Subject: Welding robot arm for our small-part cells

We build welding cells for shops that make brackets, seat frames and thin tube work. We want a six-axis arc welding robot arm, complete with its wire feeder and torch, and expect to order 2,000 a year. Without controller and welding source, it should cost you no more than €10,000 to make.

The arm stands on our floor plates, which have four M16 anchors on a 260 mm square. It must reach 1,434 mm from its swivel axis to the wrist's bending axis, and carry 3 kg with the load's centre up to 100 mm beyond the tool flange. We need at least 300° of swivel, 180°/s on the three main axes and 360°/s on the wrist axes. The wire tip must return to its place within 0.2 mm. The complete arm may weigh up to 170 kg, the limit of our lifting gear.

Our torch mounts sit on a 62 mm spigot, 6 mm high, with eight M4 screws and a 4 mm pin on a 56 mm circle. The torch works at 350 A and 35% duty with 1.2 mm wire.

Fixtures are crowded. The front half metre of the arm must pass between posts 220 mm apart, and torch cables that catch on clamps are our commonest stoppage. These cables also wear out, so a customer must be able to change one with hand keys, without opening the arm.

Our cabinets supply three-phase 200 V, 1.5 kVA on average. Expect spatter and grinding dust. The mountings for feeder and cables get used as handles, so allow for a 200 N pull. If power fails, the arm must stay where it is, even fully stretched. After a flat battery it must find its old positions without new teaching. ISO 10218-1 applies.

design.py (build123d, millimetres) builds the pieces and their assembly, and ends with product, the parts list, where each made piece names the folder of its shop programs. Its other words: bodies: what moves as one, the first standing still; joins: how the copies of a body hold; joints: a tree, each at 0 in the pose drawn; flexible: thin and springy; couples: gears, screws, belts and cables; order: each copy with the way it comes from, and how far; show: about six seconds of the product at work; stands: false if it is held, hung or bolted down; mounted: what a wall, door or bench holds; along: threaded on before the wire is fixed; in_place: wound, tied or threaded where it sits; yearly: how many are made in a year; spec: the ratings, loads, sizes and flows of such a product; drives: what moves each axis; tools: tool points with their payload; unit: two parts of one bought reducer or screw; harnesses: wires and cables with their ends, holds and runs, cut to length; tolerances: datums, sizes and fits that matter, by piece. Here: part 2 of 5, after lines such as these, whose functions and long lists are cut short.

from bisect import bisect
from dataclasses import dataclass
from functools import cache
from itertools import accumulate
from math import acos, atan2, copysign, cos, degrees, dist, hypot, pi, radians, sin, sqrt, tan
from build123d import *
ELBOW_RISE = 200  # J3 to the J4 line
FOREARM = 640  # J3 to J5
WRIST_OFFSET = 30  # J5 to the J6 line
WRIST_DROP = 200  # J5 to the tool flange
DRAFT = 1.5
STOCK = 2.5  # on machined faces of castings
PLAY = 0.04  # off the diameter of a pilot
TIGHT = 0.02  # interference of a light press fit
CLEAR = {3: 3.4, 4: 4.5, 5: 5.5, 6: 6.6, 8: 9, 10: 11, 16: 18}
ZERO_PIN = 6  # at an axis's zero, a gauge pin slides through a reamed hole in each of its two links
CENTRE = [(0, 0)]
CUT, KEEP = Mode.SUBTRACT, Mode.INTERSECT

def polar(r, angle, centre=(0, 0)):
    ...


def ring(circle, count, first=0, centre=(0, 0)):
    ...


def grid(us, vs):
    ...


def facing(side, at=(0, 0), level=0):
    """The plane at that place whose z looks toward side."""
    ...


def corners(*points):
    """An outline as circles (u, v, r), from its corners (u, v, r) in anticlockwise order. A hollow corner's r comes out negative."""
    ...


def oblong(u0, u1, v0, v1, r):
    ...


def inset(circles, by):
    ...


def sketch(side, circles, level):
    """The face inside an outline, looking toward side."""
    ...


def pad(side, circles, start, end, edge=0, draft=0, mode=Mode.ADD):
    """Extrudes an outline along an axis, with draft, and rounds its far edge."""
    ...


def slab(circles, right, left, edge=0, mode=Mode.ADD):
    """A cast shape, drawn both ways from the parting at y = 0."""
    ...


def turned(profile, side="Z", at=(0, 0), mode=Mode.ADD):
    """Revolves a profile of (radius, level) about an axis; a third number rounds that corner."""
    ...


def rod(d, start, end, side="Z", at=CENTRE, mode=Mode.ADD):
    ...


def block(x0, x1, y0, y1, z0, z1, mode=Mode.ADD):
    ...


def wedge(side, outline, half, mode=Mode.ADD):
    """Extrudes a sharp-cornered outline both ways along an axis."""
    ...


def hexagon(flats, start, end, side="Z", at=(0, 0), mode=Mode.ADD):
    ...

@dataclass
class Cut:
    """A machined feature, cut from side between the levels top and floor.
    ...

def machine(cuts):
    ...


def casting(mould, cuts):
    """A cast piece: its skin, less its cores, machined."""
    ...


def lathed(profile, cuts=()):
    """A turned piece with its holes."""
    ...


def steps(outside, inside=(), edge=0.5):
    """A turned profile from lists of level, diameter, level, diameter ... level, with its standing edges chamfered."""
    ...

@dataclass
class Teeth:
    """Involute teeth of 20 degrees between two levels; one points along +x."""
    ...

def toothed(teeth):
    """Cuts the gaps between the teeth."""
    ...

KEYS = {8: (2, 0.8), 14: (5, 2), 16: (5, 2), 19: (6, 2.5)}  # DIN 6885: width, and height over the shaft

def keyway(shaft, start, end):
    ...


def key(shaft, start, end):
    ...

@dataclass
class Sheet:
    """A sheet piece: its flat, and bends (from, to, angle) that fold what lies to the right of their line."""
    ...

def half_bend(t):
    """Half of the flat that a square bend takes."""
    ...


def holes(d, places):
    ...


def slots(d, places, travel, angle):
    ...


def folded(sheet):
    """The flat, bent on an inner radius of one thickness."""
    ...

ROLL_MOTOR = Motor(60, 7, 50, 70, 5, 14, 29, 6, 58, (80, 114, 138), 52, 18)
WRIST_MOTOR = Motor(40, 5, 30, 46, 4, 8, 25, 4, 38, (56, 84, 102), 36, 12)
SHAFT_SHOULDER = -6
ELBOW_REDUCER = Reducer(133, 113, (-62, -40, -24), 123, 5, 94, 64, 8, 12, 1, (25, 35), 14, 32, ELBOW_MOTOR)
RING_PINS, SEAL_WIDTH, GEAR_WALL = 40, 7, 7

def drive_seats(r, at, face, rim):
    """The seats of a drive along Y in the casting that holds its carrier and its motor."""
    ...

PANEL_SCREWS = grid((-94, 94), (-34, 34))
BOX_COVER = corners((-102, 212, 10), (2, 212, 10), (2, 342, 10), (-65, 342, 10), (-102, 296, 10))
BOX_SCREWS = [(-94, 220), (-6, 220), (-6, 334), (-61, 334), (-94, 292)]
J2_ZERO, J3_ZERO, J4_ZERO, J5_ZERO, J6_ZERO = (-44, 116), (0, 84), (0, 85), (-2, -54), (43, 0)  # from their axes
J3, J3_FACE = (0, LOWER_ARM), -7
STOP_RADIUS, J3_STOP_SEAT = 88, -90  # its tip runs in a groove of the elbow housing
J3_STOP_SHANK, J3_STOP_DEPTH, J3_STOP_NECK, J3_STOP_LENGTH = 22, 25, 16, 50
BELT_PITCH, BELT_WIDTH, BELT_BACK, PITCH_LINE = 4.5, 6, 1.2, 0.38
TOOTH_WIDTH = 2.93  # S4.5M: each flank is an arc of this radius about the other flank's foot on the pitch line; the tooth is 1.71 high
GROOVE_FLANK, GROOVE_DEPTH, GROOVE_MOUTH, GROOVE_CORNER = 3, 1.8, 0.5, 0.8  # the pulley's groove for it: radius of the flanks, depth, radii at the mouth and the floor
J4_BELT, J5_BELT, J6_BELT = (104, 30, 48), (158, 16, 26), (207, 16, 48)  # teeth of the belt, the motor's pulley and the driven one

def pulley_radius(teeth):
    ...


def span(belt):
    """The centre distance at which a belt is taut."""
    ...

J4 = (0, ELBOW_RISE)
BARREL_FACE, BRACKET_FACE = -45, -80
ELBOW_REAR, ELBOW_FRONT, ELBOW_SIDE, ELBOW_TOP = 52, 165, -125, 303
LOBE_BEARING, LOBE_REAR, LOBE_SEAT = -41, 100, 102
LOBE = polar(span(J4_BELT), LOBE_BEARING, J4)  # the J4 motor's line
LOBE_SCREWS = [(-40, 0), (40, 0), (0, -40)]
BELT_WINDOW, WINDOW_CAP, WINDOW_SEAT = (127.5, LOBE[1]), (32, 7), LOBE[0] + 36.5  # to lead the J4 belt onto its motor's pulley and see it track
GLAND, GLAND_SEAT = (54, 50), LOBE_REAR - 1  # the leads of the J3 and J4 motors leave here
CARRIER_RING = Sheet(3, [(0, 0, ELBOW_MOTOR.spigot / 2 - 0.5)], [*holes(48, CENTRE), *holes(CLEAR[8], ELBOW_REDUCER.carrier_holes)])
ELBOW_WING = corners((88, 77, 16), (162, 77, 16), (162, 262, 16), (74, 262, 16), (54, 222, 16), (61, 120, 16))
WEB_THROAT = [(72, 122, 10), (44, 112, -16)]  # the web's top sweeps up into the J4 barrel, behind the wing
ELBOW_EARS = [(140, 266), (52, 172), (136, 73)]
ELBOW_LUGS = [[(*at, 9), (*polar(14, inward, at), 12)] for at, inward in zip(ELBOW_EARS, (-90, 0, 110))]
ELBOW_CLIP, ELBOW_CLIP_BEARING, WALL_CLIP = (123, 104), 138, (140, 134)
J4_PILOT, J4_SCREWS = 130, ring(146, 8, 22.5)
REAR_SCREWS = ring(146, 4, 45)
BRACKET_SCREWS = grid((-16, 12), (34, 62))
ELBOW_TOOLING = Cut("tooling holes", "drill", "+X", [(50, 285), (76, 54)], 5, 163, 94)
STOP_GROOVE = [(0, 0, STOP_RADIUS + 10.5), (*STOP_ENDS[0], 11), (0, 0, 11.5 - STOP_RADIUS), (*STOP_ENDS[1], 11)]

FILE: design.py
ELBOW_CUTS = [
    Cut("cover face", "face", "-Y", oblong(36, 170, 56, 284, 5), 80, ELBOW_SIDE - 4, ELBOW_SIDE),
    Cut("barrel face", "pocket", "-Y", [(0, 0, 80)], 20, BARREL_FACE - 4, BARREL_FACE, hollow=126),
    Cut("stop groove", "pocket", "-Y", STOP_GROOVE, 16, BARREL_FACE - 4, J3_STOP_SEAT + J3_STOP_LENGTH + 1),
    *drive_seats(ELBOW_REDUCER, (0, 0), J3_FACE, BARREL_FACE),
    Cut("J3 zero pin hole", "ream", "-Y", [J3_ZERO], ZERO_PIN, BARREL_FACE - 3, BARREL_FACE + 8),
    Cut("cap seat H8", "bore", "+Y", [BELT_WINDOW], WINDOW_CAP[0], WINDOW_SEAT + 12, WINDOW_SEAT),
    Cut("belt window", "bore", "+Y", [BELT_WINDOW], WINDOW_CAP[0] - 2, WINDOW_SEAT, WINDOW_SEAT - 10),
    Cut("cover screws", "tap", "-Y", ELBOW_EARS, 4, ELBOW_SIDE, ELBOW_SIDE + 10),
    Cut("conduit clip", "tap", "-Y", [ELBOW_CLIP], 5, ELBOW_SIDE, ELBOW_SIDE + 13),
    Cut("wall clip screw", "drill", "-Y", [WALL_CLIP], CLEAR[5], ELBOW_SIDE, ELBOW_SIDE + 13),
    Cut("J4 face", "face", "+X", [(*J4, 96)], 80, ELBOW_FRONT + 6, ELBOW_FRONT),
    Cut("J4 pilot H7", "bore", "+X", [J4], J4_PILOT, ELBOW_FRONT, 148, 0.5, 118),
    Cut("J4 screws", "tap", "+X", [(y, ELBOW_RISE + z) for y, z in J4_SCREWS], 5, ELBOW_FRONT, 147),
    Cut("tooling plugs", "tap", "+X", ELBOW_TOOLING.at, 6, 163, 151),
    Cut("J4 zero pin hole", "ream", "+X", [(0, ELBOW_RISE + J4_ZERO[1])], ZERO_PIN, ELBOW_FRONT, ELBOW_FRONT - 8),
    Cut("bracket face", "face", "-X", oblong(-55, 35, -10, 100, 5), 80, BRACKET_FACE - 5, BRACKET_FACE),
    Cut("rear face", "pocket", "-X", [(*J4, 84)], 20, ELBOW_REAR - 12, ELBOW_REAR, hollow=118),
    Cut("motor plate seat", "pocket", "-X", [(*LOBE, 52)], 20, LOBE_REAR - 6, LOBE_SEAT),
    Cut("pulley passage", "bore", "-X", [LOBE], 54, LOBE_SEAT, LOBE_REAR + 11),
    Cut("gland seat", "spot", "-X", [GLAND], 30, GLAND_SEAT - 6, GLAND_SEAT),
    Cut("bracket screws", "tap", "-X", BRACKET_SCREWS, 6, BRACKET_FACE, BRACKET_FACE + 14),
    Cut("rear cover screws", "tap", "-X", [(y, ELBOW_RISE + z) for y, z in REAR_SCREWS], 5, ELBOW_REAR, ELBOW_REAR + 13),
    Cut("motor plate screws", "tap", "-X", [(LOBE[0] + y, LOBE[1] + z) for y, z in LOBE_SCREWS], 4, LOBE_SEAT, LOBE_REAR + 15),
    Cut("equipment pad", "face", "+Z", oblong(100, 170, -72, 64, 5), 80, ELBOW_TOP + 5, ELBOW_TOP),
    Cut("equipment screws", "tap", "+Z", grid((122, 150), (-46, 38)), 6, ELBOW_TOP, ELBOW_TOP - 12),
]
GLAND_HOLE = Cut("cable gland", "tap", "-X", [GLAND], 20, GLAND_SEAT, GLAND_SEAT + 14)


@cache
def elbow_mould():
    motor_face = J3_FACE + ELBOW_REDUCER.motor_face
    with BuildPart() as lobe:
        pad("X", [(20, LOBE[1], 50), (*LOBE, 47), (*polar(30, LOBE_BEARING, J4), 52)], 80, 160, 16)  # round the J4 motor's pulley and belt
        slab(oblong(LOBE_REAR - 6, 157, 0, 250, 8), 0, 170, mode=KEEP)
    with BuildPart() as skin:
        slab(ELBOW_WING, ELBOW_SIDE - STOCK, 54, 2)
        turned([(0, ELBOW_REAR - 11), (91, ELBOW_REAR - STOCK, 6), (91, ELBOW_FRONT + STOCK, 6), (0, ELBOW_FRONT + 11)], "X", J4)
        slab(corners((LOBE_REAR - 4, 10, 14), (150, 14, 14), (164, 40, 14), (160, 190, 14), (LOBE_REAR - 4, 190, 14)), -48.5, 98, 10)  # chin
        add(lobe.part)
        slab([(0, 0, 76), (120, 36, 20), (100, 80, 20), *WEB_THROAT, (-66, 71, 18), (-72, 24, 12)], BARREL_FACE - STOCK, motor_face + STOCK, 3)  # J3 barrel and web
        slab(oblong(110, 161, 240, ELBOW_TOP + 4, 6), -66, 58, 3)  # equipment pad
        slab([(66, -40, 5), (76, -30, 5)], -20, 8, 2)  # pad for the zero mark
        for outline in ELBOW_LUGS:
            slab(inset(outline, -1.5), ELBOW_SIDE - STOCK - 0.5, 0)
        pad("Y", [(0, 0, 37)], motor_face + 4, J3_FACE + ELBOW_REDUCER.wall + STOCK, 3, 3, CUT)
        pad("Y", [(0, 0, 66.5)], BARREL_FACE - 4, J3_FACE - 4 - STOCK, 3, 3, CUT)
    with BuildPart() as room:
        slab(inset(ELBOW_WING, 6.5), ELBOW_SIDE + 11, 47, 4)
        turned([(0, 14), (62, 18), (62, ELBOW_REAR + 11), (84, ELBOW_REAR + 11, 4), (84, 149, 4), (62, 149), (62, 198), (0, 202)], "X", J4)
        pad("X", [(*J4, 48), (*LOBE, 33)], LOBE_REAR + 10, 145, 4)
        slab(corners((LOBE_REAR + 7, 19, 8), (146, 22, 8), (156, 42, 8), (153, 110, 8), (LOBE_REAR + 11, 110, 8)), -40, 90, 4)
        slab(corners((84, 4, 7), (125, 40, 8), (125, 104, 8), (82, 104, 8), (44, 70, 7)), -33, 17, 4)
        slab(oblong(78, 146, 150, 242, 14), ELBOW_SIDE - 35, 0)
    return skin.part, room.part


def make_elbow_housing():
    return casting(elbow_mould(), [ELBOW_TOOLING, *ELBOW_CUTS, GLAND_HOLE])


def make_j3_carrier_ring():  # spreads the 30 kN of each screw over the aluminium: the joint grips 1,380 N m at a friction of 0.12
    return folded(CARRIER_RING)


COVER_WALL, COVER_STOCK, COVER_EAR = 4, 1.2, 4
ELBOW_COVER = corners((90, 80, 15), (146, 80, 15), (159, 102, 15), (159, 259, 15), (76, 259, 15), (57, 221, 15), (64, 121, 15))
ELBOW_COVER_DEPTH = 55
ELBOW_COVER_CUTS = [
    Cut("rim", "face", "+Y", oblong(38, 166, 60, 280, 5), 80, ELBOW_SIDE + 2, ELBOW_SIDE),
    Cut("conduit notch", "pocket", "+Y", [(72, 92, 23), (82, 103, 23)], 16, ELBOW_SIDE, ELBOW_SIDE - 45),
    Cut("screw holes", "drill", "+Y", ELBOW_EARS, CLEAR[4], ELBOW_SIDE, ELBOW_SIDE - COVER_EAR - 1),
]


@cache
def elbow_cover_mould():
    with BuildPart() as skin:
        pad("Y", ELBOW_COVER, ELBOW_SIDE + COVER_STOCK, ELBOW_SIDE - ELBOW_COVER_DEPTH, 7, 3)
        for outline in ELBOW_LUGS:
            pad("Y", outline, ELBOW_SIDE + COVER_STOCK, ELBOW_SIDE - COVER_EAR, 1, 3)
    with BuildPart() as room:
        pad("Y", inset(ELBOW_COVER, COVER_WALL), ELBOW_SIDE + COVER_STOCK, ELBOW_SIDE - ELBOW_COVER_DEPTH + COVER_WALL, 3.5, 3)
    return skin.part, room.part


def make_elbow_cover():
    return casting(elbow_cover_mould(), ELBOW_COVER_CUTS)


# ---------------------------------------------------------------- forearm: origin on J4, above J3
FLANGE_REAR, J4_FACE, ROOT = 182, 185, 198
J4_OUTPUT, J4_BORE = 120, 46
ROOT_SCREWS = [polar(52, angle) for angle in (60, 90, 120, 240, 270, 300)]
J5 = (FOREARM, 0)
DECK, BOX_END, MOTOR_Z = -25, 388, -54
MOTOR_PLATE_SCREWS = [(-29, 0), (37, 0)]
DECK_SCREWS, DECK_CLIP, DECK_GROMMET = grid((254, 304, 362), (-31, 51)), (212, 14), (282, 32)
DECK_WINDOW, FRONT_WINDOW, FRONT_SCREWS = oblong(262, 354, -24, 44, 8), oblong(-34, 34, -61, -39, 6), grid((-26, 26), (-68, -34))  # the key for the lower flange screws goes in from the front
MOTOR_ROOM = corners((209, -81, 24), (BOX_END - 7, -81, 4), (BOX_END - 7, DECK - 6, 4), (209, DECK - 6, 4))
GUIDE_PEG = (0, 25)  # turns the guide tube with the forearm
J5_FLANGE, J5_PILOT, J5_SEAT, J5_SCREWS = 70, 57, -56, ring(64, 8, 22.5)
SUPPORT_PILOT, SUPPORT_SCREWS = 70, ring(78, 4, 45)


@dataclass(frozen=True)
class Cheek:
    way: int  # along y
    inside: float
    floor: float  # where the motor plate seats
    seat: float  # of the cover
    cover: float  # its outer face
    tip: float
    saddle: tuple
    belt: tuple

    @property
    def side(self):
        return "+Y" if self.way > 0 else "-Y"

    @property
    def outline(self):
        return [(233, -62, 30), (375, 314, 400), (*J5, self.tip), self.saddle, (228, 5, 25)]

    @property
    def motor(self):
        return FOREARM - sqrt(span(self.belt) ** 2 - MOTOR_Z ** 2), MOTOR_Z

    @cache
    def rim(self, margin):
        """Twelve evenly spaced places round the cover, at that distance inside its edge."""
        wire = sketch("+Y", inset(self.outline, 5.5), 0).outer_wire()
        first = max((k / 500 for k in range(500)), key=lambda s: wire.position_at(s).X)
        stations = [(first + k / 12) % 1 for k in range(12)]
        sense = copysign(1, wire.tangent_at(first).Z)
        spots = [wire.position_at(s) + Vector(0, sense, 0).cross(wire.tangent_at(s)) * (5.5 - margin) for s in stations]
        return [(round(p.X, 1), round(p.Z, 1)) for p in spots]

    def around_motor(self, back, front, half, r):
        x0, x1 = sorted(self.motor[0] + self.way * u for u in (back, front))
        return oblong(x0, x1, MOTOR_Z - half, MOTOR_Z + half, r)

    @property
    def cuts(self):
        return [Cut("cover seat", "pocket", self.side, inset(self.outline, -2), 20, self.seat + self.way * (3 if self.way > 0 else 10), self.seat),
                Cut("motor plate seat", "pocket", self.side, self.around_motor(-39, 47, 22, 13), 12, self.seat, self.floor),
                Cut("motor window", "pocket", self.side, self.around_motor(-23, 29, 21.5, 6.5), 12, self.floor, self.inside - self.way),
                Cut("motor plate screws", "tap", self.side, [(self.motor[0] + self.way * u, MOTOR_Z) for u, _ in MOTOR_PLATE_SCREWS], 4, self.floor, self.inside - 2 * self.way),
                Cut("cover screws", "tap", self.side, self.rim(5.5), 4, self.seat, self.seat - self.way * 9.5)]

    @property
    def cover_cuts(self):
        side = "-Y" if self.way > 0 else "+Y"
        return [Cut("rim", "face", side, inset(self.outline, -4), 80, self.seat - 2 * self.way, self.seat),
                Cut("screw holes", "drill", side, self.rim(5.5), CLEAR[4], self.seat, self.seat + self.way * (COVER_EAR + 1))]


RIGHT = Cheek(-1, -45, -52, -66, -86, 45, (430, 366, -350), J5_BELT)
LEFT = Cheek(1, 62, 68, 79, 102, 58, (400, 370, -350), J6_BELT)
ZERO_LUG = (FOREARM + J5_ZERO[0], J5_ZERO[1])
FOREARM_PLUGS = [(270, -4), (430, -52), (560, -32)]
FOREARM_CUTS = [
    *RIGHT.cuts,
    Cut("J5 unit seat", "bore", "-Y", [J5], J5_FLANGE + 1, RIGHT.seat, J5_SEAT, 0.5, 46),
    Cut("J5 pilot H7", "bore", "-Y", [J5], J5_PILOT, J5_SEAT, RIGHT.inside + 1, 0.5, 44),
    Cut("J5 screws", "tap", "-Y", [(FOREARM + x, z) for x, z in J5_SCREWS], 3, J5_SEAT, RIGHT.inside + 1),
    Cut("J5 zero pin hole", "ream", "-Y", [ZERO_LUG], ZERO_PIN, -55, RIGHT.inside + 1),
    *LEFT.cuts,
    Cut("support pilot H7", "bore", "+Y", [J5], SUPPORT_PILOT, LEFT.seat, LEFT.inside - 1, 0.5, 58),
    Cut("support screws", "tap", "+Y", [(FOREARM + x, z) for x, z in SUPPORT_SCREWS], 4, LEFT.seat, LEFT.seat - 9),
    Cut("flange face", "face", "-X", [(0, 0, 80)], 80, FLANGE_REAR - 7, FLANGE_REAR),
    Cut("J4 pilot H7", "bore", "-X", CENTRE, J4_OUTPUT, FLANGE_REAR, J4_FACE, 0.5),
    Cut("cable passage", "bore", "-X", CENTRE, J4_BORE, J4_FACE, ROOT + 1),
    Cut("flange screws", "drill", "-X", ROOT_SCREWS, CLEAR[6], J4_FACE, ROOT + 1),
    Cut("guide tube notch", "pocket", "-X", [(0, GUIDE_PEG[1] - 6, 2.2), (*GUIDE_PEG, 2.2)], 4, J4_FACE, J4_FACE + 3.5),
    Cut("J4 zero pin hole", "ream", "-X", [J4_ZERO], ZERO_PIN, FLANGE_REAR, ROOT - 2),
]
FOREARM_TOOLING = [Cut("tooling holes", "drill", cheek.side, FOREARM_PLUGS, 5, cheek.floor + cheek.way, cheek.inside - cheek.way) for cheek in (RIGHT, LEFT)]
FOREARM_HOLES = [
    *[Cut("tooling plugs", "tap", cheek.side, FOREARM_PLUGS, 6, cheek.floor + cheek.way, cheek.inside - 3 * cheek.way) for cheek in (RIGHT, LEFT)],
    Cut("motor cover screws", "tap", "+Z", DECK_SCREWS, 4, DECK, DECK - 8),
    Cut("front lid screws", "tap", "+X", FRONT_SCREWS, 4, BOX_END, BOX_END - 11),
    Cut("cable clip", "tap", "+Z", [DECK_CLIP], 5, DECK, DECK - 8),
]


@cache
def forearm_mould():
    with BuildPart() as skin:
        for cheek in (RIGHT, LEFT):
            pad("Y", inset(cheek.outline, -2), 0, cheek.seat + 2 * cheek.way, draft=DRAFT)
        turned([(0, FLANGE_REAR - 6), (75, FLANGE_REAR - STOCK), (75, ROOT + 2, 4), (66, 216, 20), (48, 330), (0, 330)], "X")
        pad("Y", [(*ZERO_LUG, 15), (ZERO_LUG[0], -30, 19)], 0, -55, 2, DRAFT)
        slab(oblong(FLANGE_REAR + 1, ROOT - 4, 66, J4_ZERO[1] + 7, 3), -8, 8, 2)  # lug for the zero pin of J4
        for cheek, bore in ((RIGHT, J5_PILOT), (LEFT, SUPPORT_PILOT)):
            outside = cheek.seat + 12 * cheek.way
            with BuildPart(mode=Mode.PRIVATE) as pocket:
                pad("Y", inset(cheek.outline, 10.5), outside, cheek.floor + cheek.way, 2, 3)
                pad("Y", [(*J5, cheek.tip + 1)], cheek.inside, outside + cheek.way, draft=3, mode=CUT)
                pad("Y", oblong(FOREARM - 0.85 * cheek.tip, 760, -90, 90, 5), cheek.inside, outside + cheek.way, draft=3, mode=CUT)
            add(pocket.part, mode=CUT)
            pad("Y", [(*J5, bore / 2 - 2)], outside, cheek.inside, draft=3, mode=CUT)
        for at in (RIGHT.rim(5.5)[k] for k in (1, 5, 7, 10)):  # feet to stand on, level with the flange; they go with the cover's seat
            pad("Y", [(*at, 4.5)], RIGHT.seat, -75, draft=3)
        pad("Y", [(*J5, J5_FLANGE / 2 - 1)], RIGHT.seat - 6, J5_SEAT - 2, 2, 3, CUT)
    with BuildPart() as room:
        trough = corners((ROOT, DECK, 3), (BOX_END, DECK, 2), (BOX_END, -125, 4), (735, -125, 4), (735, 105, 4), (ROOT, 105, 4))
        pad("Y", trough, RIGHT.inside, LEFT.inside)
        add(skin.part, mode=KEEP)
        slab(inset(trough, 0.3), RIGHT.inside, LEFT.inside)  # its prints
        pad("Y", MOTOR_ROOM, RIGHT.inside, LEFT.inside)
        pad("X", [(*at, 7.5) for at in ROOT_SCREWS[3:]], ROOT + 14, ROOT, 1.5)
        pad("Z", DECK_WINDOW, DECK - 8, DECK + 2)
        pad("X", FRONT_WINDOW, BOX_END - 9, BOX_END + 2)
    return skin.part, room.part


def make_forearm():
    return casting(forearm_mould(), [*FOREARM_CUTS, *FOREARM_HOLES])


@cache
def belt_cover_mould(cheek):
    rim, roof = cheek.seat - cheek.way * COVER_STOCK, cheek.cover - cheek.way * COVER_WALL
    notches = list(zip(cheek.rim(5.5), cheek.rim(-8)))
    with BuildPart() as skin:
        pad("Y", cheek.outline, rim, cheek.cover, 9, 3)
        for screw, outside in notches:
            pad("Y", [(*screw, 5.2), (*outside, 7)], cheek.cover + cheek.way, cheek.seat + cheek.way * COVER_EAR, draft=3, mode=CUT)
    with BuildPart() as room:
        pad("Y", inset(cheek.outline, COVER_WALL), rim, roof, 9 - COVER_WALL, 3)
        for screw, outside in notches:
            pad("Y", [(*screw, 8.8), (*outside, 11)], roof + cheek.way, rim - cheek.way, draft=3, mode=CUT)
    return skin.part, room.part


def make_right_belt_cover():
    return casting(belt_cover_mould(RIGHT), RIGHT.cover_cuts)


def make_left_belt_cover():
    return casting(belt_cover_mould(LEFT), LEFT.cover_cuts)


# ---------------------------------------------------------------- wrist body: origin on J5
J6 = (WRIST_OFFSET, 0)
PLATE, GEAR_CASE = (-39, -27), (19, 58)  # the wrist's two sides
CASE_TOP, DRUM_TOP, DRUM_FACE, DRUM = 50, -115, -188, 100
# Off each tooth of the bought, lapped bevel pair, and of the spur pair, which runs as hardened: its 0.08 of backlash leaves 0.11 radially, for 0.06 of runout.
# With the cartridge set to 0.02 of backlash at the tightest place, the train has 2.6 to 6.2 minutes of play, 0.1 mm at the wire at most.
LAPPED, HOBBED = 0.015, 0.04
J6_PINION, J6_WHEEL = Teeth(0.8, 12, -164, -155, 0.4, HOBBED), Teeth(0.8, 105, -163, -156, -0.4, HOBBED)
LEG = (0, sqrt((J6_PINION.pitch + J6_WHEEL.pitch) ** 2 - WRIST_OFFSET ** 2))  # the pinion shaft's line
LEG_BEARING = degrees(atan2(LEG[1], -WRIST_OFFSET))
# The cartridge's throw lies across the bevel pinion's axis, so that turning it moves the shaft along that axis, which the pinion's shim then makes up:
# 10 degrees either way set the spur pair's depth by 0.11, and part the bevels' axes by 0.012 at most
CARTRIDGE, ECCENTRIC, CARTRIDGE_SEAT, CARTRIDGE_LOCK = 25, 0.8, -141.5, -40
CARTRIDGE_AXIS = (LEG[0] + ECCENTRIC, LEG[1])
GEAR_ROOM, J5_OUTPUT, J5_FACE = 48, 48, -37
WRIST_SCREWS, TRUNNION_SCREWS = ring(38, 4, 45), ring(59, 4, 45)
J6_PILOT, J6_SCREWS = 87, ring(93.5, 6, 30)
SLEEVE_SEAL, SLEEVE_SEAT = (35, 47), -119.5
UPPER_BEARING, LOWER_BEARING = -32.5, -141
J6_INLET, J6_VENT, VENT_PAD, BEVEL_PORT, CASE_SKIN = (0, -158), (23, -160), -56, (41, 0), 42  # each gear room is greased through one plug, with the one across from it out
BEVEL_PORTS = [Cut("grease inlet and vent", "tap", side, [BEVEL_PORT], 6, way * CASE_SKIN, way * (CASE_SKIN - 9)) for side, way in (("+X", 1), ("-X", -1))]
WRIST_HOLES = [*[Cut("grease way", "drill", cut.side, cut.at, 4, cut.top, copysign(GEAR_ROOM / 2 - 2, cut.top)) for cut in BEVEL_PORTS], *BEVEL_PORTS]
WRIST_CUTS = [
    Cut("trunnion face", "face", "+Y", oblong(-50, 50, -196, 60, 5), 80, GEAR_CASE[1] + 3, GEAR_CASE[1]),
    Cut("gear room H7", "bore", "+Y", CENTRE, GEAR_ROOM, GEAR_CASE[1], GEAR_CASE[0] - 1, 0.5, 36),
    Cut("screw seats", "spot", "+Y", WRIST_SCREWS, 9.5, PLATE[1] + 1, PLATE[1] - 1),
    Cut("trunnion screws", "tap", "+Y", TRUNNION_SCREWS, 4, GEAR_CASE[1], GEAR_CASE[1] - 9),
    Cut("cartridge lock screw", "tap", "+Y", [(0, CARTRIDGE_LOCK)], 5, GEAR_CASE[1], LEG[1] + 9),
    Cut("grease inlet", "tap", "+Y", [J6_INLET], 6, GEAR_CASE[1], LEG[1] + 8),
    Cut("plate face", "pocket", "-Y", [(0, 0, 46)], 20, PLATE[0] - 3, PLATE[0]),
    Cut("J5 pilot H7", "bore", "-Y", CENTRE, J5_OUTPUT, PLATE[0], J5_FACE, 0.3),
    Cut("J5 screws", "drill", "-Y", WRIST_SCREWS, CLEAR[5], J5_FACE, PLATE[1]),
    Cut("zero pin hole", "ream", "-Y", [J5_ZERO], ZERO_PIN, PLATE[0] - 2, PLATE[1] + 1),
    Cut("grease vent", "tap", "-Y", [J6_VENT], 6, VENT_PAD, VENT_PAD + 13),
    Cut("top", "face", "+Z", oblong(-28, 28, 12, 66, 5), 80, CASE_TOP + 4, CASE_TOP),
    Cut("cartridge bore H7", "ream", "+Z", [CARTRIDGE_AXIS], CARTRIDGE, CASE_TOP, CARTRIDGE_SEAT + 3),
    Cut("cartridge seat", "spot", "+Z", [CARTRIDGE_AXIS], CARTRIDGE - 0.2, CARTRIDGE_SEAT + 3, CARTRIDGE_SEAT),
    Cut("pinion room", "drill", "+Z", [CARTRIDGE_AXIS], 18, CARTRIDGE_SEAT, J6_PINION.start - 1),
    Cut("cap seat H8", "bore", "+Z", [CARTRIDGE_AXIS], 28, CASE_TOP, 16, 0.5, CARTRIDGE),
    Cut("drum face", "face", "-Z", oblong(-30, 90, -62, 66, 5), 80, DRUM_FACE - 6, DRUM_FACE),
    Cut("housing pilot H7", "bore", "-Z", [J6], J6_PILOT, DRUM_FACE, -151, 0.5, 56),
    Cut("oil seal seat H8", "bore", "-Z", [J6], SLEEVE_SEAL[1], SLEEVE_SEAT - SEAL_WIDTH - 1, SLEEVE_SEAT, hollow=38),
    Cut("housing screws", "tap", "-Z", [(WRIST_OFFSET + x, y) for x, y in J6_SCREWS], 3, DRUM_FACE, DRUM_FACE + 9),
]


@cache
def wrist_mould():
    with BuildPart() as skin:
        turned([(0, DRUM_FACE - 5), (DRUM / 2 + 2, DRUM_FACE - STOCK), (DRUM / 2 + 2, -167), (DRUM / 2, -164), (DRUM / 2, -142), (45, DRUM_TOP + 1, 4), (0, DRUM_TOP + 4)], "Z", J6)
        pad("Y", [(0, 0, 40), (-58, -122, -50), (9, -160, 14), (31, -160, 14)], -6, PLATE[0] - 1.5, 3, DRAFT)
        pad("Y", [(0, 0, 43), (-60, -62, -39), (-6, -172, 15), (6, -172, 15), (60, -62, -39)], -0.2, GEAR_CASE[1] + 2, 5, DRAFT)
        slab(oblong(-22, 22, 20, CASE_TOP + 3.5, 5), 0, GEAR_CASE[1] - 1, 3)
        slab(oblong(15, 57, -48, -27, 3), -36, 30, 1.5)  # bridge
        slab(oblong(10, 46, -66, -42, 4), 0, 52, 2)
        slab(oblong(12, 34, -185, -150, 4), VENT_PAD, 0, 2)  # pad for the grease vent
        slab(oblong(60, 84, -185, -165, 4), -12, 34, 2)  # and for the zero mark
        pad("Y", [(0, 0, GEAR_ROOM / 2 - 2)], GEAR_CASE[1] + 3, GEAR_CASE[0], draft=3, mode=CUT)
    with BuildPart() as room:
        slab(oblong(-70, 49, DRUM_TOP - 1, 80, 4), PLATE[1], GEAR_CASE[0])
        turned([(0, -226), (41.5, -222), (41, -154, 3), (31, -153), (30, -133, 5), (20.5, -123.5), (21.5, DRUM_TOP + 5), (0, DRUM_TOP + 6)], "Z", J6)
    return skin.part, room.part


def make_wrist_body():
    return casting(wrist_mould(), [*WRIST_CUTS, *WRIST_HOLES])


# ---------------------------------------------------------------- pulleys, belts and motor plates
# The short J4 belt runs between one flange on each pulley, on opposite sides; the long wrist belts have two on each.
FLANGE_SHEET, FLANGE_PLAY, STAKE = 1.5, 0.2, 0.5  # the second flange: its thickness, its play on the collar, and the lip that is staked over it


@dataclass(frozen=True)
class Pulley:
    teeth: int
    face: tuple  # levels of the grooves' open end and of the flange
    hub: tuple  # the rest of the outside, from the hub's end: level, diameter ...
    hub_at_flange: bool
    inside: tuple
    shaft: int = 0  # keyed on this diameter
    collar: int = 0  # at the grooves' open end, for a second flange

    @property
    def over_flanges(self):
        return round(2 * pulley_radius(self.teeth) + 4)

    @property
    def second_flange(self):
        return Sheet(FLANGE_SHEET, [(0, 0, self.over_flanges / 2)], holes(self.collar + FLANGE_PLAY, CENTRE))

    def past(self, by):
        """The level that far past the grooves' open end."""
        free, closed = self.face
        return free + copysign(by, free - closed)

    @property
    def profile(self):
        (free, closed), d = self.face, 2 * pulley_radius(self.teeth)
        collar = (self.past(FLANGE_SHEET + STAKE), self.collar) if self.collar else ()
        rim = (*collar, free, d, closed, self.over_flanges, closed + copysign(2, closed - free))
        outside = (*self.hub, *(rim[::-1] if self.hub_at_flange else rim))
        return steps(outside if outside[0] < outside[-1] else outside[::-1], self.inside, 0.3)


ROLL_PULLEY = Pulley(J4_BELT[1], (-30, -23), (SHAFT_SHOULDER, 26), True, (-30, ROLL_MOTOR.shaft, SHAFT_SHOULDER), ROLL_MOTOR.shaft)
WRIST_PULLEY = Pulley(J5_BELT[1], (-26, -19), (SHAFT_SHOULDER, 16), True, (-28, 13, -25.4, WRIST_MOTOR.shaft, SHAFT_SHOULDER), WRIST_MOTOR.shaft, 16)
J4_PULLEY = Pulley(J4_BELT[2], (119, 126), (132, 67), True, (119, J4_BORE, 130, 62, 132))
J5_PULLEY = Pulley(J5_BELT[2], (-71, -78), (-68, 16), False, (-80, 14, -77.4, 8, -68), 8, 30)
J6_PULLEY = Pulley(J6_BELT[2], (87, 94), (79, 10.4, 80, 16), False, (79, 8, 93.4, 14, 96), 8, 60)
J5_SHAFT_END, J6_SHAFT_END, PULLEY_WASHER = -77, 93, 1.6
J4_PULLEY_SCREWS = ring(54, 6)
J4_PULLEY_CUTS = [Cut("screw holes", "drill", "-Z", J4_PULLEY_SCREWS, CLEAR[3], 119, 130.5)]


def groove_side(teeth, off=0):
    """One side of the groove on +x, or a line that far off it: arcs (start, end, centre) round the mouth, down the flank and into the floor."""
    r = pulley_radius(teeth)
    flank = (r + PITCH_LINE, -TOOTH_WIDTH / 2)
    bearing = lambda a, b: degrees(atan2(b[1] - a[1], b[0] - a[0]))
    a, b, c = r - GROOVE_MOUTH, hypot(*flank), GROOVE_FLANK + GROOVE_MOUTH
    mouth = polar(a, bearing((0, 0), flank) + degrees(acos((a * a + b * b - c * c) / (2 * a * b))))
    floor = r - GROOVE_DEPTH + GROOVE_CORNER
    corner = (floor, flank[1] + sqrt((GROOVE_FLANK - GROOVE_CORNER) ** 2 - (flank[0] - floor) ** 2))
    spans = ((mouth, GROOVE_MOUTH + off, bearing((0, 0), mouth), bearing(mouth, flank)), (flank, GROOVE_FLANK - off, bearing(flank, mouth), bearing(flank, corner)),
             (corner, GROOVE_CORNER - off, bearing(flank, corner), 180))
    return [(polar(radius, first, centre), polar(radius, last, centre), centre) for centre, radius, first, last in spans]


def make_pulley(pulley, cuts=()):
    side = groove_side(pulley.teeth)
    (x0, y0), (x1, y1) = side[0][0], side[-1][1]
    with BuildPart() as groove:
        with BuildSketch(Plane.XY.offset(min(pulley.face))):
            with BuildLine():
                for (start, end, _), radius in zip(side, (GROOVE_MOUTH, -GROOVE_FLANK, -GROOVE_CORNER)):
                    RadiusArc(start, end, radius)
                mirror(about=Plane.XZ)
                Line((x1, y1), (x1, -y1))
                Polyline((x0, y0), (x0 + 1, y0), (x0 + 1, -y0), (x0, -y0))
            make_face()
        extrude(amount=BELT_WIDTH + 1, dir=(0, 0, 1))
    with BuildPart() as piece:
        turned(pulley.profile)
        with PolarLocations(0, pulley.teeth):
            add(groove.part, mode=CUT)
        if pulley.shaft:
            keyway(pulley.shaft, pulley.inside[0], pulley.inside[-1])
        machine(cuts)
    return piece.part


def staked(pulley):
    """A ring punch spreads the collar's edge over the second flange."""
    r, seat, end, blank = pulley.collar / 2, pulley.past(FLANGE_SHEET), pulley.past(FLANGE_SHEET + STAKE), make_pulley(pulley)
    with BuildPart() as piece:
        add(blank)
        turned([(r - STAKE, seat), (r + STAKE, seat), (r + STAKE, end), (r - STAKE, end)])
        turned([(r - STAKE, seat), (r, end), (r - 2 * STAKE, end)], mode=CUT)
    return piece.part


def make_j4_motor_pulley():
    return make_pulley(ROLL_PULLEY)


def make_wrist_motor_pulley():
    return staked(WRIST_PULLEY)


def make_j4_pulley():
    return make_pulley(J4_PULLEY, J4_PULLEY_CUTS)


def make_j5_pulley():
    return staked(J5_PULLEY)


def make_j6_pulley():
    return staked(J6_PULLEY)


def make_motor_pulley_flange():
    return folded(WRIST_PULLEY.second_flange)


def make_j5_pulley_flange():
    return folded(J5_PULLEY.second_flange)


def make_j6_pulley_flange():
    return folded(J6_PULLEY.second_flange)


def make_belt(belt, side, motor, level):
    """The driven pulley lies on the origin."""
    wheels = [(0, 0, pulley_radius(belt[2])), (*motor, pulley_radius(belt[1]))]
    with BuildPart() as piece:
        pad(side, inset(wheels, -BELT_BACK), level + 0.5, level + 0.5 + BELT_WIDTH)
        pad(side, wheels, level, level + 1 + BELT_WIDTH, mode=CUT)
    return piece.part


ROLL_PLATE = Sheet(6, [(0, 0, 49)], [*holes(ROLL_MOTOR.spigot + 0.3, CENTRE), *slots(CLEAR[4], [(y, -z) for y, z in LOBE_SCREWS], 4, -LOBE_BEARING)], taps=((5, ROLL_MOTOR.holes),))
WRIST_PLATE = Sheet(4, oblong(-37, 45, -21, 21, 12), [*holes(WRIST_MOTOR.spigot + 0.3, CENTRE), *slots(CLEAR[4], MOTOR_PLATE_SCREWS, 4, 0)], taps=((4, WRIST_MOTOR.holes),))


def make_j4_motor_plate():
    return folded(ROLL_PLATE)


def make_wrist_motor_plate():
    return folded(WRIST_PLATE)


# ---------------------------------------------------------------- J4 unit and guide tube: z runs along the forearm
def make_j4_case():
    return lathed(steps((136, J4_PILOT - PLAY, ELBOW_FRONT, 160, 174), (136, 62.05, 144, 92, 158, 112.1, 168, 104.05, 174)), [Cut("", "spot", "+Z", J4_SCREWS, CLEAR[5], 174, ELBOW_FRONT)])

def make_j4_output():
    return lathed(steps((146, 91, 158.05, 112, 167.95, 104, 174.3, J4_OUTPUT - PLAY, J4_FACE), (146, 82, 160, 62.05, 178, J4_BORE, 182, 56, J4_FACE)),
                  [Cut("", "spot", "+Z", ROOT_SCREWS, 6, J4_FACE, 174.6)])


def make_j4_wave_generator():
    return lathed(steps((130, 62 - PLAY, 144.1, 81, 159.9, 62 - PLAY, 177), (130, J4_BORE, 177)), [Cut("", "spot", "-Z", J4_PULLEY_SCREWS, 3, 130, 137)])


# The tube turns with the forearm. The torch cable lies above its partition; the wrist's wires lie below it, and take the turn in a coil behind the guard.
GUIDE_END, GUARD_SEAT, GUARD_SCREWS = 95, 110, grid((-14, 14), (-11.2,))
GUIDE_FILLET, GUIDE_ROUND = 1.2, 3.2  # inside and outside of the corners between its walls
GUIDE_TUBE = [(0, GUIDE_END), (21.2, GUIDE_END), (22, 177.5), (J4_BORE / 2 - 0.1, 179.5), (J4_BORE / 2 - 0.1, 182.15, 1), (27.2, 182.15), (27.2, J4_FACE), (0, J4_FACE)]
GUIDE_BORE = [(0, GUIDE_END), (19.2, GUIDE_END), (20, 183, GUIDE_ROUND), (21.5, J4_FACE), (0, J4_FACE)]
PARTITION = [(-5.3, GUIDE_END), (-6.1, J4_FACE), (-7.4, J4_FACE), (-8.1, GUARD_SEAT), (-7.9, GUIDE_END)]
COIL_GUARD = Sheet(2, [(0, 0, 60)], [corners((-8, -20, 3), (8, -20, 3), (8, -8.3, 1), (22.5, -8.3, 2), (22.5, 22.5, 20), (-22.5, 22.5, 20), (-22.5, -8.3, 2), (-8, -8.3, 1)),
                                     *holes(3.2, GUARD_SCREWS)])


@cache
def guide_tube_mould():
    def wall_corners(shape):
        return [edge for face in shape.faces().filter_by(GeomType.PLANE) for edge in face.edges() if abs(edge.tangent_at().Z) > 0.5]

    ledge = [*PARTITION[-2:], (-30, GUIDE_END), (-30, GUARD_SEAT)]  # keeps the wires off the torch cable where they turn in
    with BuildPart() as skin:
        turned(GUIDE_TUBE)
        wedge("X", ledge, 30, CUT)
        fillet(wall_corners(skin), GUIDE_ROUND)
        rod(4, J4_FACE, J4_FACE + 3, at=[GUIDE_PEG])
        rod(2.3, GUARD_SEAT, GUARD_SEAT + 11, at=GUARD_SCREWS, mode=CUT)
    with BuildPart() as rooms:
        turned(GUIDE_BORE)
        for outline in (PARTITION, ledge):
            wedge("X", outline, 30, CUT)
        for x, _ in GUARD_SCREWS:
            pad("Z", oblong(*sorted((copysign(11, x), 2 * x)), -24, -6.5, 0.5), GUARD_SEAT - 1, GUARD_SEAT + 10, draft=1, mode=CUT)
        add([room.fillet(GUIDE_FILLET, wall_corners(room)) for room in rooms.solids()], mode=Mode.REPLACE)
    return skin.part, rooms.part


def make_guide_tube():
    return casting(guide_tube_mould(), ())


def make_coil_guard():  # keeps the wires' coil off the J4 belt
    return folded(COIL_GUARD)


# ---------------------------------------------------------------- J5 unit and the J6 input on the J5 axis: z runs to the left
def make_j5_case():
    return lathed(steps((-66, 30, -62, J5_FLANGE, J5_SEAT, J5_PILOT - PLAY, -47.3), (-66, 11.05, -60.5, 51, -53, 53.1, -49, 46.05, -47.3), 0.3),
                  [Cut("", "spot", "+Z", J5_SCREWS, CLEAR[3], J5_SEAT, -62)])


def make_j5_output():
    return lathed(steps((-60, 50, -52.95, 53, -49.05, 46, -47, J5_OUTPUT - PLAY, J5_FACE), (-60, 48, -53, 11.05, J5_FACE), 0.3),
                  [Cut("", "spot", "+Z", WRIST_SCREWS, 5, J5_FACE, -46)])


def make_j5_wave_generator():
    with BuildPart() as piece:
        turned(steps((J5_SHAFT_END, 8 - PLAY / 2, -68, 11, -60.4, 47, -53.1, 11, -47), edge=0.3))
        key(8, -76, -69)
        rod(4, J5_SHAFT_END, -66, mode=CUT)
    return piece.part


SUPPORT = steps((69, SUPPORT_PILOT - PLAY, LEFT.seat, 87, 82), (69, 42, 78.6, 38, 82))  # the bearing's outer ring slides in it: the J5 unit locates the wrist
SUPPORT_CUTS = [Cut("screw holes", "drill", "+Z", SUPPORT_SCREWS, CLEAR[4], 82, LEFT.seat - 0.5)]
TRUNNION = steps((54, GEAR_ROOM - PLAY / 4, GEAR_CASE[1], 68, 63, 33.5, 71, 30 + TIGHT / 2, 79), (54, 16 - TIGHT / 2, 65, 14, 73.8, 16 - TIGHT / 2, 79), 0.3)
TRUNNION_CUTS = [Cut("screw holes", "drill", "+Z", TRUNNION_SCREWS, CLEAR[4], 63, GEAR_CASE[1] - 0.5)]
SPACER, SHIM = 9, (8.1, 10.4, 0.5)  # a shim behind each bevel gear, chosen from 0.1 to 0.9 in steps of 0.02, brings the cones' tips together
BEARING_SPACER = steps((0, 10.4, SPACER), (0, 8.1, SPACER), 0.15)  # takes the end screw's pull past the balls
PULLEY_KEY, BEVEL_KEY, BEVEL_PIN = (80, 86), (-16, -8), 51.5
INPUT_SHAFT = steps((45, 5 + TIGHT / 2, 56, 10.4, 60 - SHIM[2], 8 - PLAY / 4, J6_SHAFT_END), edge=0.3)
INPUT_SHAFT_CUTS = [Cut("cross pin", "ream", "+Y", [(0, BEVEL_PIN)], 2, 2.6, -2.8), Cut("keyseat", "pocket", "+X", [(0, PULLEY_KEY[0] + 1, 1), (0, PULLEY_KEY[1] - 1, 1)], 2, 4, 2.8),
                    Cut("pulley screw", "tap", "+Z", CENTRE, 4, J6_SHAFT_END, 85.8)]


def make_support_housing():
    return lathed(SUPPORT, SUPPORT_CUTS)


def make_trunnion():
    return lathed(TRUNNION, TRUNNION_CUTS)


def make_j6_input_shaft():
    return lathed(INPUT_SHAFT, INPUT_SHAFT_CUTS)


def make_bearing_spacer():
    return lathed(BEARING_SPACER)


def make_key(levels):
    with BuildPart() as piece:
        key(8, *levels)
    return piece.part


BEVEL_MODULE, BEVEL_PINION, BEVEL_WHEEL, BEVEL_FACE = 0.8, 15, 30, 3.5
PINION_HUB, WHEEL_HUB = (11, 9, 56 - LEG[1]), (14, 5, 17)  # diameter; front and back, from the cones' apex


def make_bevel(count, mate, hub, front, back, bore, phase):
    """A straight bevel gear: its cone's apex is the origin, its hub lies toward +z, and its keyway or cross pin along +x."""
    cone, length = atan2(count, mate), BEVEL_MODULE * hypot(count, mate) / 2
    teeth, toe = Teeth(BEVEL_MODULE, count / cos(cone), backlash=LAPPED), 1 - BEVEL_FACE / length
    heel = Plane((length * sin(cone), 0, length * cos(cone)), x_dir=(cos(cone), 0, -sin(cone)), z_dir=(sin(cone), 0, cos(cone)))
    flank = [(teeth.root - 0.5, teeth.flank()[0][1]), *teeth.flank()]
    outline = [heel.from_local_coords(polar(r, way * a, (-teeth.pitch, 0))) for way in (-1, 1) for r, a in flank[::-way]]
    root = heel.from_local_coords((teeth.root - teeth.pitch, 0))
    with BuildPart() as piece:
        turned([(bore / 2, front), (root.X * front / root.Z, front), (root.X * 1.01, root.Z * 1.01), (root.X * 1.01, root.Z + 1.5),
                (hub / 2, root.Z + 1.5), (hub / 2, back), (bore / 2, back)])
        with PolarLocations(0, count, phase):
            add(Solid.make_loft([Wire.make_polygon([p * scale for p in outline]) for scale in (toe, 1)], True))
        if bore in KEYS:
            keyway(bore, front, back)
        else:
            rod(2, -hub, hub, "X", [(0, BEVEL_PIN - LEG[1])], CUT)
    return piece.part


# ---------------------------------------------------------------- J6: levels from the J5 axis
# The upper bearing locates the pinion shaft: the end screw clamps its inner ring, with the spacer, the shim and the keyed bevel wheel, and a circlip holds its outer ring.
# The lower one is pressed against the shaft's collar, and slides in the cartridge.
SHAFT_TOP, CIRCLIP, CARTRIDGE_TOP, CARTRIDGE_WAIST, CARTRIDGE_BLANK = -WHEEL_HUB[1] - 0.5, UPPER_BEARING + 6, -20, 23, 27
PINION_SEATS = [(LOWER_BEARING, 12 + TIGHT / 2, LOWER_BEARING + 5.5), (UPPER_BEARING, 8 - PLAY / 4, SHAFT_TOP)]  # ground: from, diameter, to
PINION_SHAFT_CUTS = [Cut("keyseat", "pocket", "+X", [(0, BEVEL_KEY[0] + 1, 1), (0, BEVEL_KEY[1] - 1, 1)], 2, 4.1, 2.8), Cut("wheel screw", "tap", "+Z", CENTRE, 4, SHAFT_TOP, SHAFT_TOP - 7.2)]
CARTRIDGE_LANDS = [(CARTRIDGE_SEAT + 4, -128), (-84, CARTRIDGE_LOCK - 2.6), (CARTRIDGE_LOCK + 2.6, -25)]  # ground off centre; the lock screw stands between the upper two
CARTRIDGE_INSIDE = (CARTRIDGE_SEAT, 21, LOWER_BEARING + 5.5, 16, UPPER_BEARING, 19, CIRCLIP, 20, CIRCLIP + 1.1, 19, CARTRIDGE_TOP)  # 6801, 698, groove for DIN 472 19x1
CARTRIDGE_CUTS = [Cut("notches to turn it by", "pocket", "+Z", [(*polar(way * 15, angle), 2) for way in (-1, 1)], 3, CARTRIDGE_TOP, CARTRIDGE_TOP - 2.5) for angle in (0, 60, 120)]
RING_GEAR_SCREWS, J6_BORE, SLEEVE_FIT = ring(43, 6), 36, 0.05
RING_GEAR_OUTSIDE, RING_GEAR_INSIDE = (-170, 56, J6_WHEEL.start, 2 * J6_WHEEL.tip, J6_WHEEL.end), (-170, 50, -166, J6_BORE, J6_WHEEL.end)
SLEEVE = steps((-165.5, J6_BORE + SLEEVE_FIT, J6_WHEEL.end, 37, -153, SLEEVE_SEAL[0], -112), (-165.5, 32, -112), 0.4)
RING_GEAR_CUTS = [Cut("screw holes", "drill", "+Z", RING_GEAR_SCREWS, CLEAR[3], J6_WHEEL.end, -166.5)]
CLAMP_SCREWS, HOUSING_TOP = ring(76, 6), -170.15  # the bearing stands proud, so that the ring always clamps it
J6_HOUSING = steps((-194, DRUM, DRUM_FACE, J6_PILOT - PLAY, HOUSING_TOP), (-194, 74, -188, 64, -182, 61, -178, 66, HOUSING_TOP))
J6_HOUSING_CUTS = [Cut("screw holes", "drill", "-Z", J6_SCREWS, CLEAR[3], -194, DRUM_FACE + 0.5), Cut("clamp ring screws", "tap", "+Z", CLAMP_SCREWS, 3, HOUSING_TOP, -177.5),
                   Cut("zero pin hole", "ream", "-Z", [J6_ZERO], 4, -194, -190.5)]  # a gauge with two pins joins it to the flange's pin hole
CLAMP_RING = Sheet(3, [(0, 0, 42.5)], [*holes(61, CENTRE), *holes(CLEAR[3], CLAMP_SCREWS)])
TOOL_SPIGOT, TOOL_SCREWS, TOOL_PIN = 62, ring(56, 8, 22.5), (28, 0)
TOOL_FLANGE = steps((-WRIST_DROP, TOOL_SPIGOT - PLAY / 2, -184, 56, -178, 50 - PLAY / 4, -166.3), (-WRIST_DROP, J6_BORE, -166.3), 0.3)
TOOL_FLANGE_CUTS = [Cut("tool screws", "tap", "-Z", TOOL_SCREWS, 4, -WRIST_DROP, 8 - WRIST_DROP), Cut("pin hole H7", "ream", "-Z", [TOOL_PIN], 4, -WRIST_DROP, 6 - WRIST_DROP),
                    Cut("ring gear screws", "tap", "+Z", RING_GEAR_SCREWS, 3, -166.3, -173.5)]


def pinion_shaft_profile(grind=0):
    lower, upper = [(start, d + 2 * grind, end) for start, d, end in PINION_SEATS]
    return steps((J6_PINION.start, 2 * J6_PINION.tip, J6_PINION.end, 8, LOWER_BEARING - 2, 14, *lower, 11, *upper), edge=0.35)


def cartridge_profile():
    """As turned about the bearings' axis, before the lands are cut off centre."""
    lands = [size for start, end in CARTRIDGE_LANDS for size in (start, CARTRIDGE_BLANK, end, CARTRIDGE_WAIST)]
    return steps((CARTRIDGE_SEAT, CARTRIDGE_WAIST, *lands, CARTRIDGE_TOP), CARTRIDGE_INSIDE, 0.35)


def make_j6_cartridge():
    with BuildPart() as piece:
        turned(cartridge_profile())
        rod(CARTRIDGE - PLAY / 4, CARTRIDGE_SEAT - 1, CARTRIDGE_TOP + 1, at=[(ECCENTRIC, 0)], mode=KEEP)
        machine(CARTRIDGE_CUTS)
    return piece.part


def make_j6_pinion_shaft():
    with BuildPart() as piece:
        turned(pinion_shaft_profile())
        toothed(J6_PINION)
        machine(PINION_SHAFT_CUTS)
    return piece.part


def ring_gear_profile(grind=0):
    under, pilot, step, bore, over = RING_GEAR_INSIDE
    return steps(RING_GEAR_OUTSIDE, (under, pilot - 2 * grind, step, bore - 2 * grind, over), 0.3)


def make_j6_ring_gear():
    with BuildPart() as piece:
        turned(ring_gear_profile())
        machine(RING_GEAR_CUTS)
        toothed(J6_WHEEL)
    return piece.part


def make_j6_cable_sleeve():  # keeps the torch cable and the spatter from the gears
    return lathed(SLEEVE)


def make_j6_bearing_housing():
    return lathed(J6_HOUSING, J6_HOUSING_CUTS)


def make_j6_clamp_ring():
    return folded(CLAMP_RING)


def make_tool_flange():
    return lathed(TOOL_FLANGE, TOOL_FLANGE_CUTS)


# ---------------------------------------------------------------- torch: origin on the tool flange
MOUNT_FACE, SENSOR_SCREWS, SENSOR_END, TORCH_END = -24, ring(38, 4, 45), -122, -146
SENSOR_SOCKET, LEAD_WAY = (29, 0, -76), 8.5  # the shock sensor's M5 plug comes out through a groove in the mount
TORCH_MOUNT = steps((MOUNT_FACE, 72, 4), (MOUNT_FACE, 26, 0, TOOL_SPIGOT, 4))
TORCH_MOUNT_CUTS = [Cut("screw seats", "spot", "-Z", TOOL_SCREWS, 8, MOUNT_FACE, -14), Cut("flange screws", "drill", "-Z", TOOL_SCREWS, CLEAR[4], -14, 0.5),
                    Cut("screw seats", "spot", "+Z", SENSOR_SCREWS, 8, 0, -12), Cut("sensor screws", "drill", "+Z", SENSOR_SCREWS, CLEAR[4], -12, MOUNT_FACE - 0.5),
                    Cut("pin hole", "drill", "+Z", [TOOL_PIN], 4.2, 0, -6), Cut("way for the sensor's lead", "pocket", "-Z", [(x, 0, LEAD_WAY / 2) for x in (8, 38)], 6, MOUNT_FACE, -12)]
# Neck and torch cable end in the same plug: a brass shank that a slit clamp grips all round, for the current, and a nose with an O-ring, for the gas
SHANK, SHANK_LENGTH, NOSE, NOSE_LENGTH, GAS_BORE, PLUG_RING = 16, 16, 12, 8, 6, (9.5, 1.5)
PLUG = (SHANK - PLAY / 2, 0, NOSE - PLAY, 3, 9.7, 5, NOSE - PLAY, NOSE_LENGTH)  # levels from its shoulder
CLAMP_SCREW, CLAMP_SEAT, BOOT_END = (10.8, -10), -3, -32
CABLE_SOCKET, NECK_SOCKET, NECK_KEY = -52, -127, 4  # the plugs' shoulders in the torch body; the key clocks the neck's bend
IN_TORCH = (facing("-Z", level=CABLE_SOCKET).location, Pos(0, 0, NECK_SOCKET))
NECK_CLAMP = Pos(0, 0, TORCH_END)  # the body's steel nose grips the neck's jacket, which bears 36 N m, 270 N at the nozzle; the copper only carries the current
CORE = (NECK_SOCKET - SHANK_LENGTH, 29, -123.5, 16, -63, 29, CABLE_SOCKET + SHANK_LENGTH)
SHEATH = (SENSOR_END, 19, -64.5, 32, -34.5, 25.9)
CONDUCTOR, INSULATOR, JACKET = (10, GAS_BORE), (14, 10), (16, 14)  # the neck's three tubes: outside, bore
NECK_START, NECK_KNEE, NECK_LEG, NECK_RADIUS, NECK_BEND, NECK_THREAD = NECK_SOCKET - 8, -180, 32, 60, 30, 12
NECK_FOOT = steps((-SHANK_LENGTH, *PLUG), (-SHANK_LENGTH, CONDUCTOR[0] + 0.1, NECK_START - NECK_SOCKET, GAS_BORE, NOSE_LENGTH), 0.3)
NECK_FOOT_CUTS = [Cut("keyway", "pocket", "-X", [(0, -4.5, NECK_KEY / 2), (0, 2.5, NECK_KEY / 2)], 3, -SHANK / 2, 1.5 - SHANK / 2)]
LINER, LINER_START, TIP_REAR = (3.5, 1.9), -108, -21
HOLDER, HOLDER_COLLAR, NOZZLE_THREAD = 12.5, (13, -14, -11), (18, 1)  # the tip holder's barrel; its collar: flats, from, to; M18x1
NECK_END = Pos(-NECK_RADIUS, 0, NECK_KNEE) * Rot(0, NECK_BEND, 0) * Pos(NECK_RADIUS, 0, -NECK_LEG)


def make_torch_mount():
    return lathed(TORCH_MOUNT, TORCH_MOUNT_CUTS)


def clamp_screw_room(place):
    with BuildPart(mode=Mode.PRIVATE) as room:
        rod(8, -26, CLAMP_SEAT, "Y", [CLAMP_SCREW])
        rod(CLEAR[4], CLAMP_SEAT, 0, "Y", [CLAMP_SCREW])
        rod(4, 0, 8, "Y", [CLAMP_SCREW])
    add(place * room.part, mode=CUT)


def plug_socket(place):
    """Cuts the socket for a plug, and slits it."""
    with BuildPart(mode=Mode.PRIVATE) as room:
        rod(SHANK, -SHANK_LENGTH, 0)
        rod(NOSE, 0, NOSE_LENGTH + 1)
        block(0, 15, -0.5, 0.5, -SHANK_LENGTH, -4)
        block(0, 15, -15, 15, -4, -3)
    add(place * room.part, mode=CUT)
    clamp_screw_room(place)


def make_shock_sensor():
    with BuildPart() as piece:
        turned(steps((SENSOR_END, 26, -117, 34, -110, 28, -106, 37, -99, 32, -95, 42, -88, 40, -52, 48, MOUNT_FACE), (*SHEATH, MOUNT_FACE), 0.8))
        rod(5, -88, -52, at=ring(39, 8, 22.5))  # ribs
        for level, root in ((-44, 20), (-113, 12)):
            rod(7, root, 30, "Y", [(0, level)])
        turned(steps((-119, 9, -38), edge=2), at=(0, 30))  # gas bypass
        x, _, z = SENSOR_SOCKET  # the switch's own socket
        pad("X", oblong(-4.5, 4.5, z - 10, z, 1.5), 16, x + 5, 1)
        rod(4, MOUNT_FACE, MOUNT_FACE - 10, at=SENSOR_SCREWS, mode=CUT)
        clamp_screw_room(IN_TORCH[0])
    return piece.part


def make_neck_holder():
    nose, window = TORCH_END - SHANK_LENGTH, NECK_SOCKET + CLAMP_SCREW[1]
    with BuildPart() as piece:
        turned(steps((nose, 29, TORCH_END - 2.5, 36, SENSOR_END + 4), (nose, JACKET[0], TORCH_END, 32, SENSOR_END, 26, SENSOR_END + 4)))
        plug_socket(NECK_CLAMP)
        block(4, 20, -20, 2, window - 7, window + 7, CUT)  # clear of the core's live clamp screw
    return piece.part


def make_torch_insulation():
    with BuildPart() as piece:
        turned(steps((TORCH_END, 32, *SHEATH, 0), (TORCH_END, SHANK + 0.2, *CORE, 22.5, 0), 0.01))
        for place in IN_TORCH:
            clamp_screw_room(place)
        block(0, 14, -LEAD_WAY / 2, LEAD_WAY / 2, MOUNT_FACE + 3, 0, CUT)
    return piece.part


def make_torch_core():
    with BuildPart() as piece:
        turned(steps(CORE, (CORE[0], 2, CORE[-1])))
        rod(LINER[0], NECK_SOCKET, LINER_START, mode=CUT)
        rod(2.5, NECK_SOCKET, CABLE_SOCKET, at=[(0, 3.7)], mode=CUT)  # gas
        for place in IN_TORCH:
            plug_socket(place)
        half = (NECK_KEY - PLAY / 4) / 2
        block(-SHANK / 2 - 1, 1.3 - SHANK / 2, -half, half, NECK_SOCKET - 4, NECK_SOCKET)
    return piece.part


def make_power_pin():  # crimped on the torch cable, under a rubber boot
    return lathed(steps((BOOT_END, 20, -SHANK_LENGTH - 1, *PLUG), (BOOT_END, GAS_BORE, NOSE_LENGTH), 0.3))


def make_neck_foot():
    return lathed(NECK_FOOT, NECK_FOOT_CUTS)


def swan_neck(outside, bore, start, after=0):
    with BuildPart() as piece:
        with BuildLine(Plane.XZ) as path:
            Line((0, start), (0, NECK_KNEE))
            bend = CenterArc((-NECK_RADIUS, NECK_KNEE), NECK_RADIUS, 0, -NECK_BEND)
            Line(bend @ 1, bend @ 1 + (bend % 1) * (NECK_LEG + after))
        with BuildSketch(Plane.XY.offset(start)):
            Circle(outside / 2)
            Circle(bore / 2, mode=CUT)
        sweep(path=path.wire())
    return piece.part


def make_neck_liner():  # guides the wire up to the contact tip; the gas flows round it
    return swan_neck(*LINER, LINER_START, -TIP_REAR)


def make_torch_neck():  # the conductor, with M10x1 for the tip holder
    return swan_neck(*CONDUCTOR, NECK_START, NECK_THREAD)


def make_neck_insulator():
    return swan_neck(*INSULATOR, NECK_SOCKET - SHANK_LENGTH, 2)


def make_neck_jacket():
    return swan_neck(*JACKET, TORCH_END)


def make_tip_holder():
    with BuildPart() as piece:
        turned(steps((-28, 12, HOLDER_COLLAR[1], HOLDER, -2), edge=0.2))
        hexagon(*HOLDER_COLLAR)
        rod(GAS_BORE, -28, -NECK_THREAD, mode=CUT)
        rod(CONDUCTOR[0], -NECK_THREAD, -2, mode=CUT)
        for side in "XY":
            rod(2, -7, 7, side, [(0, -17.5)], CUT)  # gas holes
        for y in (-8, 5):
            block(-6, 6, y, y + 3, -28, -22, CUT)  # spanner flats
    return piece.part


def make_nozzle_insulator():  # moulded on the tip holder, round its hexagon collar; 2.1 of wall stay under the thread's root, 0.9 at the collar's corners
    with BuildPart() as piece:
        turned(steps((-16, NOZZLE_THREAD[0], -3, 22, 0), (-16, 12, HOLDER_COLLAR[1], HOLDER, -2, INSULATOR[0], 0), 0.2))
        hexagon(*HOLDER_COLLAR, mode=CUT)
    return piece.part


def make_contact_tip():
    return lathed([(0.6, -56), (2.5, -56), (4, -50), (4, -28), (3, -28), (3, TIP_REAR), (0.6, TIP_REAR)])


def make_gas_nozzle():
    return lathed([(6.5, -60), (8, -60), (10, -42), (10, -23), (11, -21), (11, -3), (NOZZLE_THREAD[0] / 2, -3), (NOZZLE_THREAD[0] / 2, -20), (8.5, -21), (8.5, -42)])


# ---------------------------------------------------------------- sheet pieces
SOCKETS, SOCKET_HOLES = (-63, 3), grid((-16, 16), (-41.5, 41.5))  # two heavy-duty housings of size 10 B: holes 83 by 32, cut-out 60 by 35, 57 over the levers
SOCKET_SCREWS = [(y + u, v) for y in SOCKETS for u, v in SOCKET_HOLES]
# The earth bar is screwed to a bare patch of the panel. Each of its ways takes one wire: from the two sockets' leading contacts, to the base, and to the six motors
BAR_Y, BAR, BAR_WAYS, BAR_PITCH, BAR_SCREWS, EARTH_CONTACT = -30, (9, 74, 11), 9, 6.5, grid((0,), (-33, 33)), (25.5, 6)
BATTERY_Y, BATTERY_SCREWS = 61, grid((0,), (-43, 43))
BOARD, BOARD_CORNER, BOARD_HOLES, BOARD_RISE, BOARD_PLUG = (42, 70, 1.6), 2, grid((-17, 17), (-31, 31)), 8, -14
PANEL = Sheet(5, oblong(-101, 101, -50, 50, 8),
              [*holes(CLEAR[5], PANEL_SCREWS), *[oblong(y - 17.5, y + 17.5, -30, 30, 3) for y in SOCKETS], oblong(BATTERY_Y - 22.5, BATTERY_Y + 22.5, -36.5, 36.5, 2)],
              taps=((4, [*SOCKET_SCREWS, *[(BATTERY_Y, z) for _, z in BATTERY_SCREWS], *[(BAR_Y, z) for _, z in BAR_SCREWS]]),))
BATTERY_PLATE = Sheet(4, oblong(-27, 27, -49, 49, 5), holes(CLEAR[4], BATTERY_SCREWS), taps=((3, BOARD_HOLES),))
BOX_LID = Sheet(3, BOX_COVER, holes(CLEAR[4], BOX_SCREWS))
REAR_CLIP = (0, 32)
REAR_COVER = Sheet(3, [(0, 0, 81)], [*holes(CLEAR[5], [*REAR_SCREWS, REAR_CLIP]), *holes(36, CENTRE)])
MOTOR_COVER = Sheet(1.5, oblong(247, 369, -38, 58, 6), [*holes(CLEAR[4], DECK_SCREWS), *holes(18, [DECK_GROMMET])])
FRONT_LID = Sheet(1.5, oblong(-42, 42, -74, -26, 6), holes(CLEAR[4], FRONT_SCREWS))
GASKET, SQUEEZED = 3, 2  # foam, as cut and as fitted
COVER_GASKET, LID_GASKET = Sheet(GASKET, MOTOR_COVER.outline, [*holes(CLEAR[4], DECK_SCREWS), DECK_WINDOW]), Sheet(GASKET, FRONT_LID.outline, [*FRONT_LID.holes, FRONT_WINDOW])
BRACKET = 5  # thickness of both brackets, for a hand's 200 N
SHELF, FEEDER_SCREWS = 100 - BRACKET, grid((-165, -105), (-14, 22))
FLANGE_BEND, UPRIGHT_BEND, APRON_BEND = BRACKET_FACE - 2 * BRACKET + half_bend(BRACKET), -300, -84
WIRE_INLET, INLET_BUSH = 18, 28  # the inlet is at welding potential: a bush keeps it off the earthed bracket
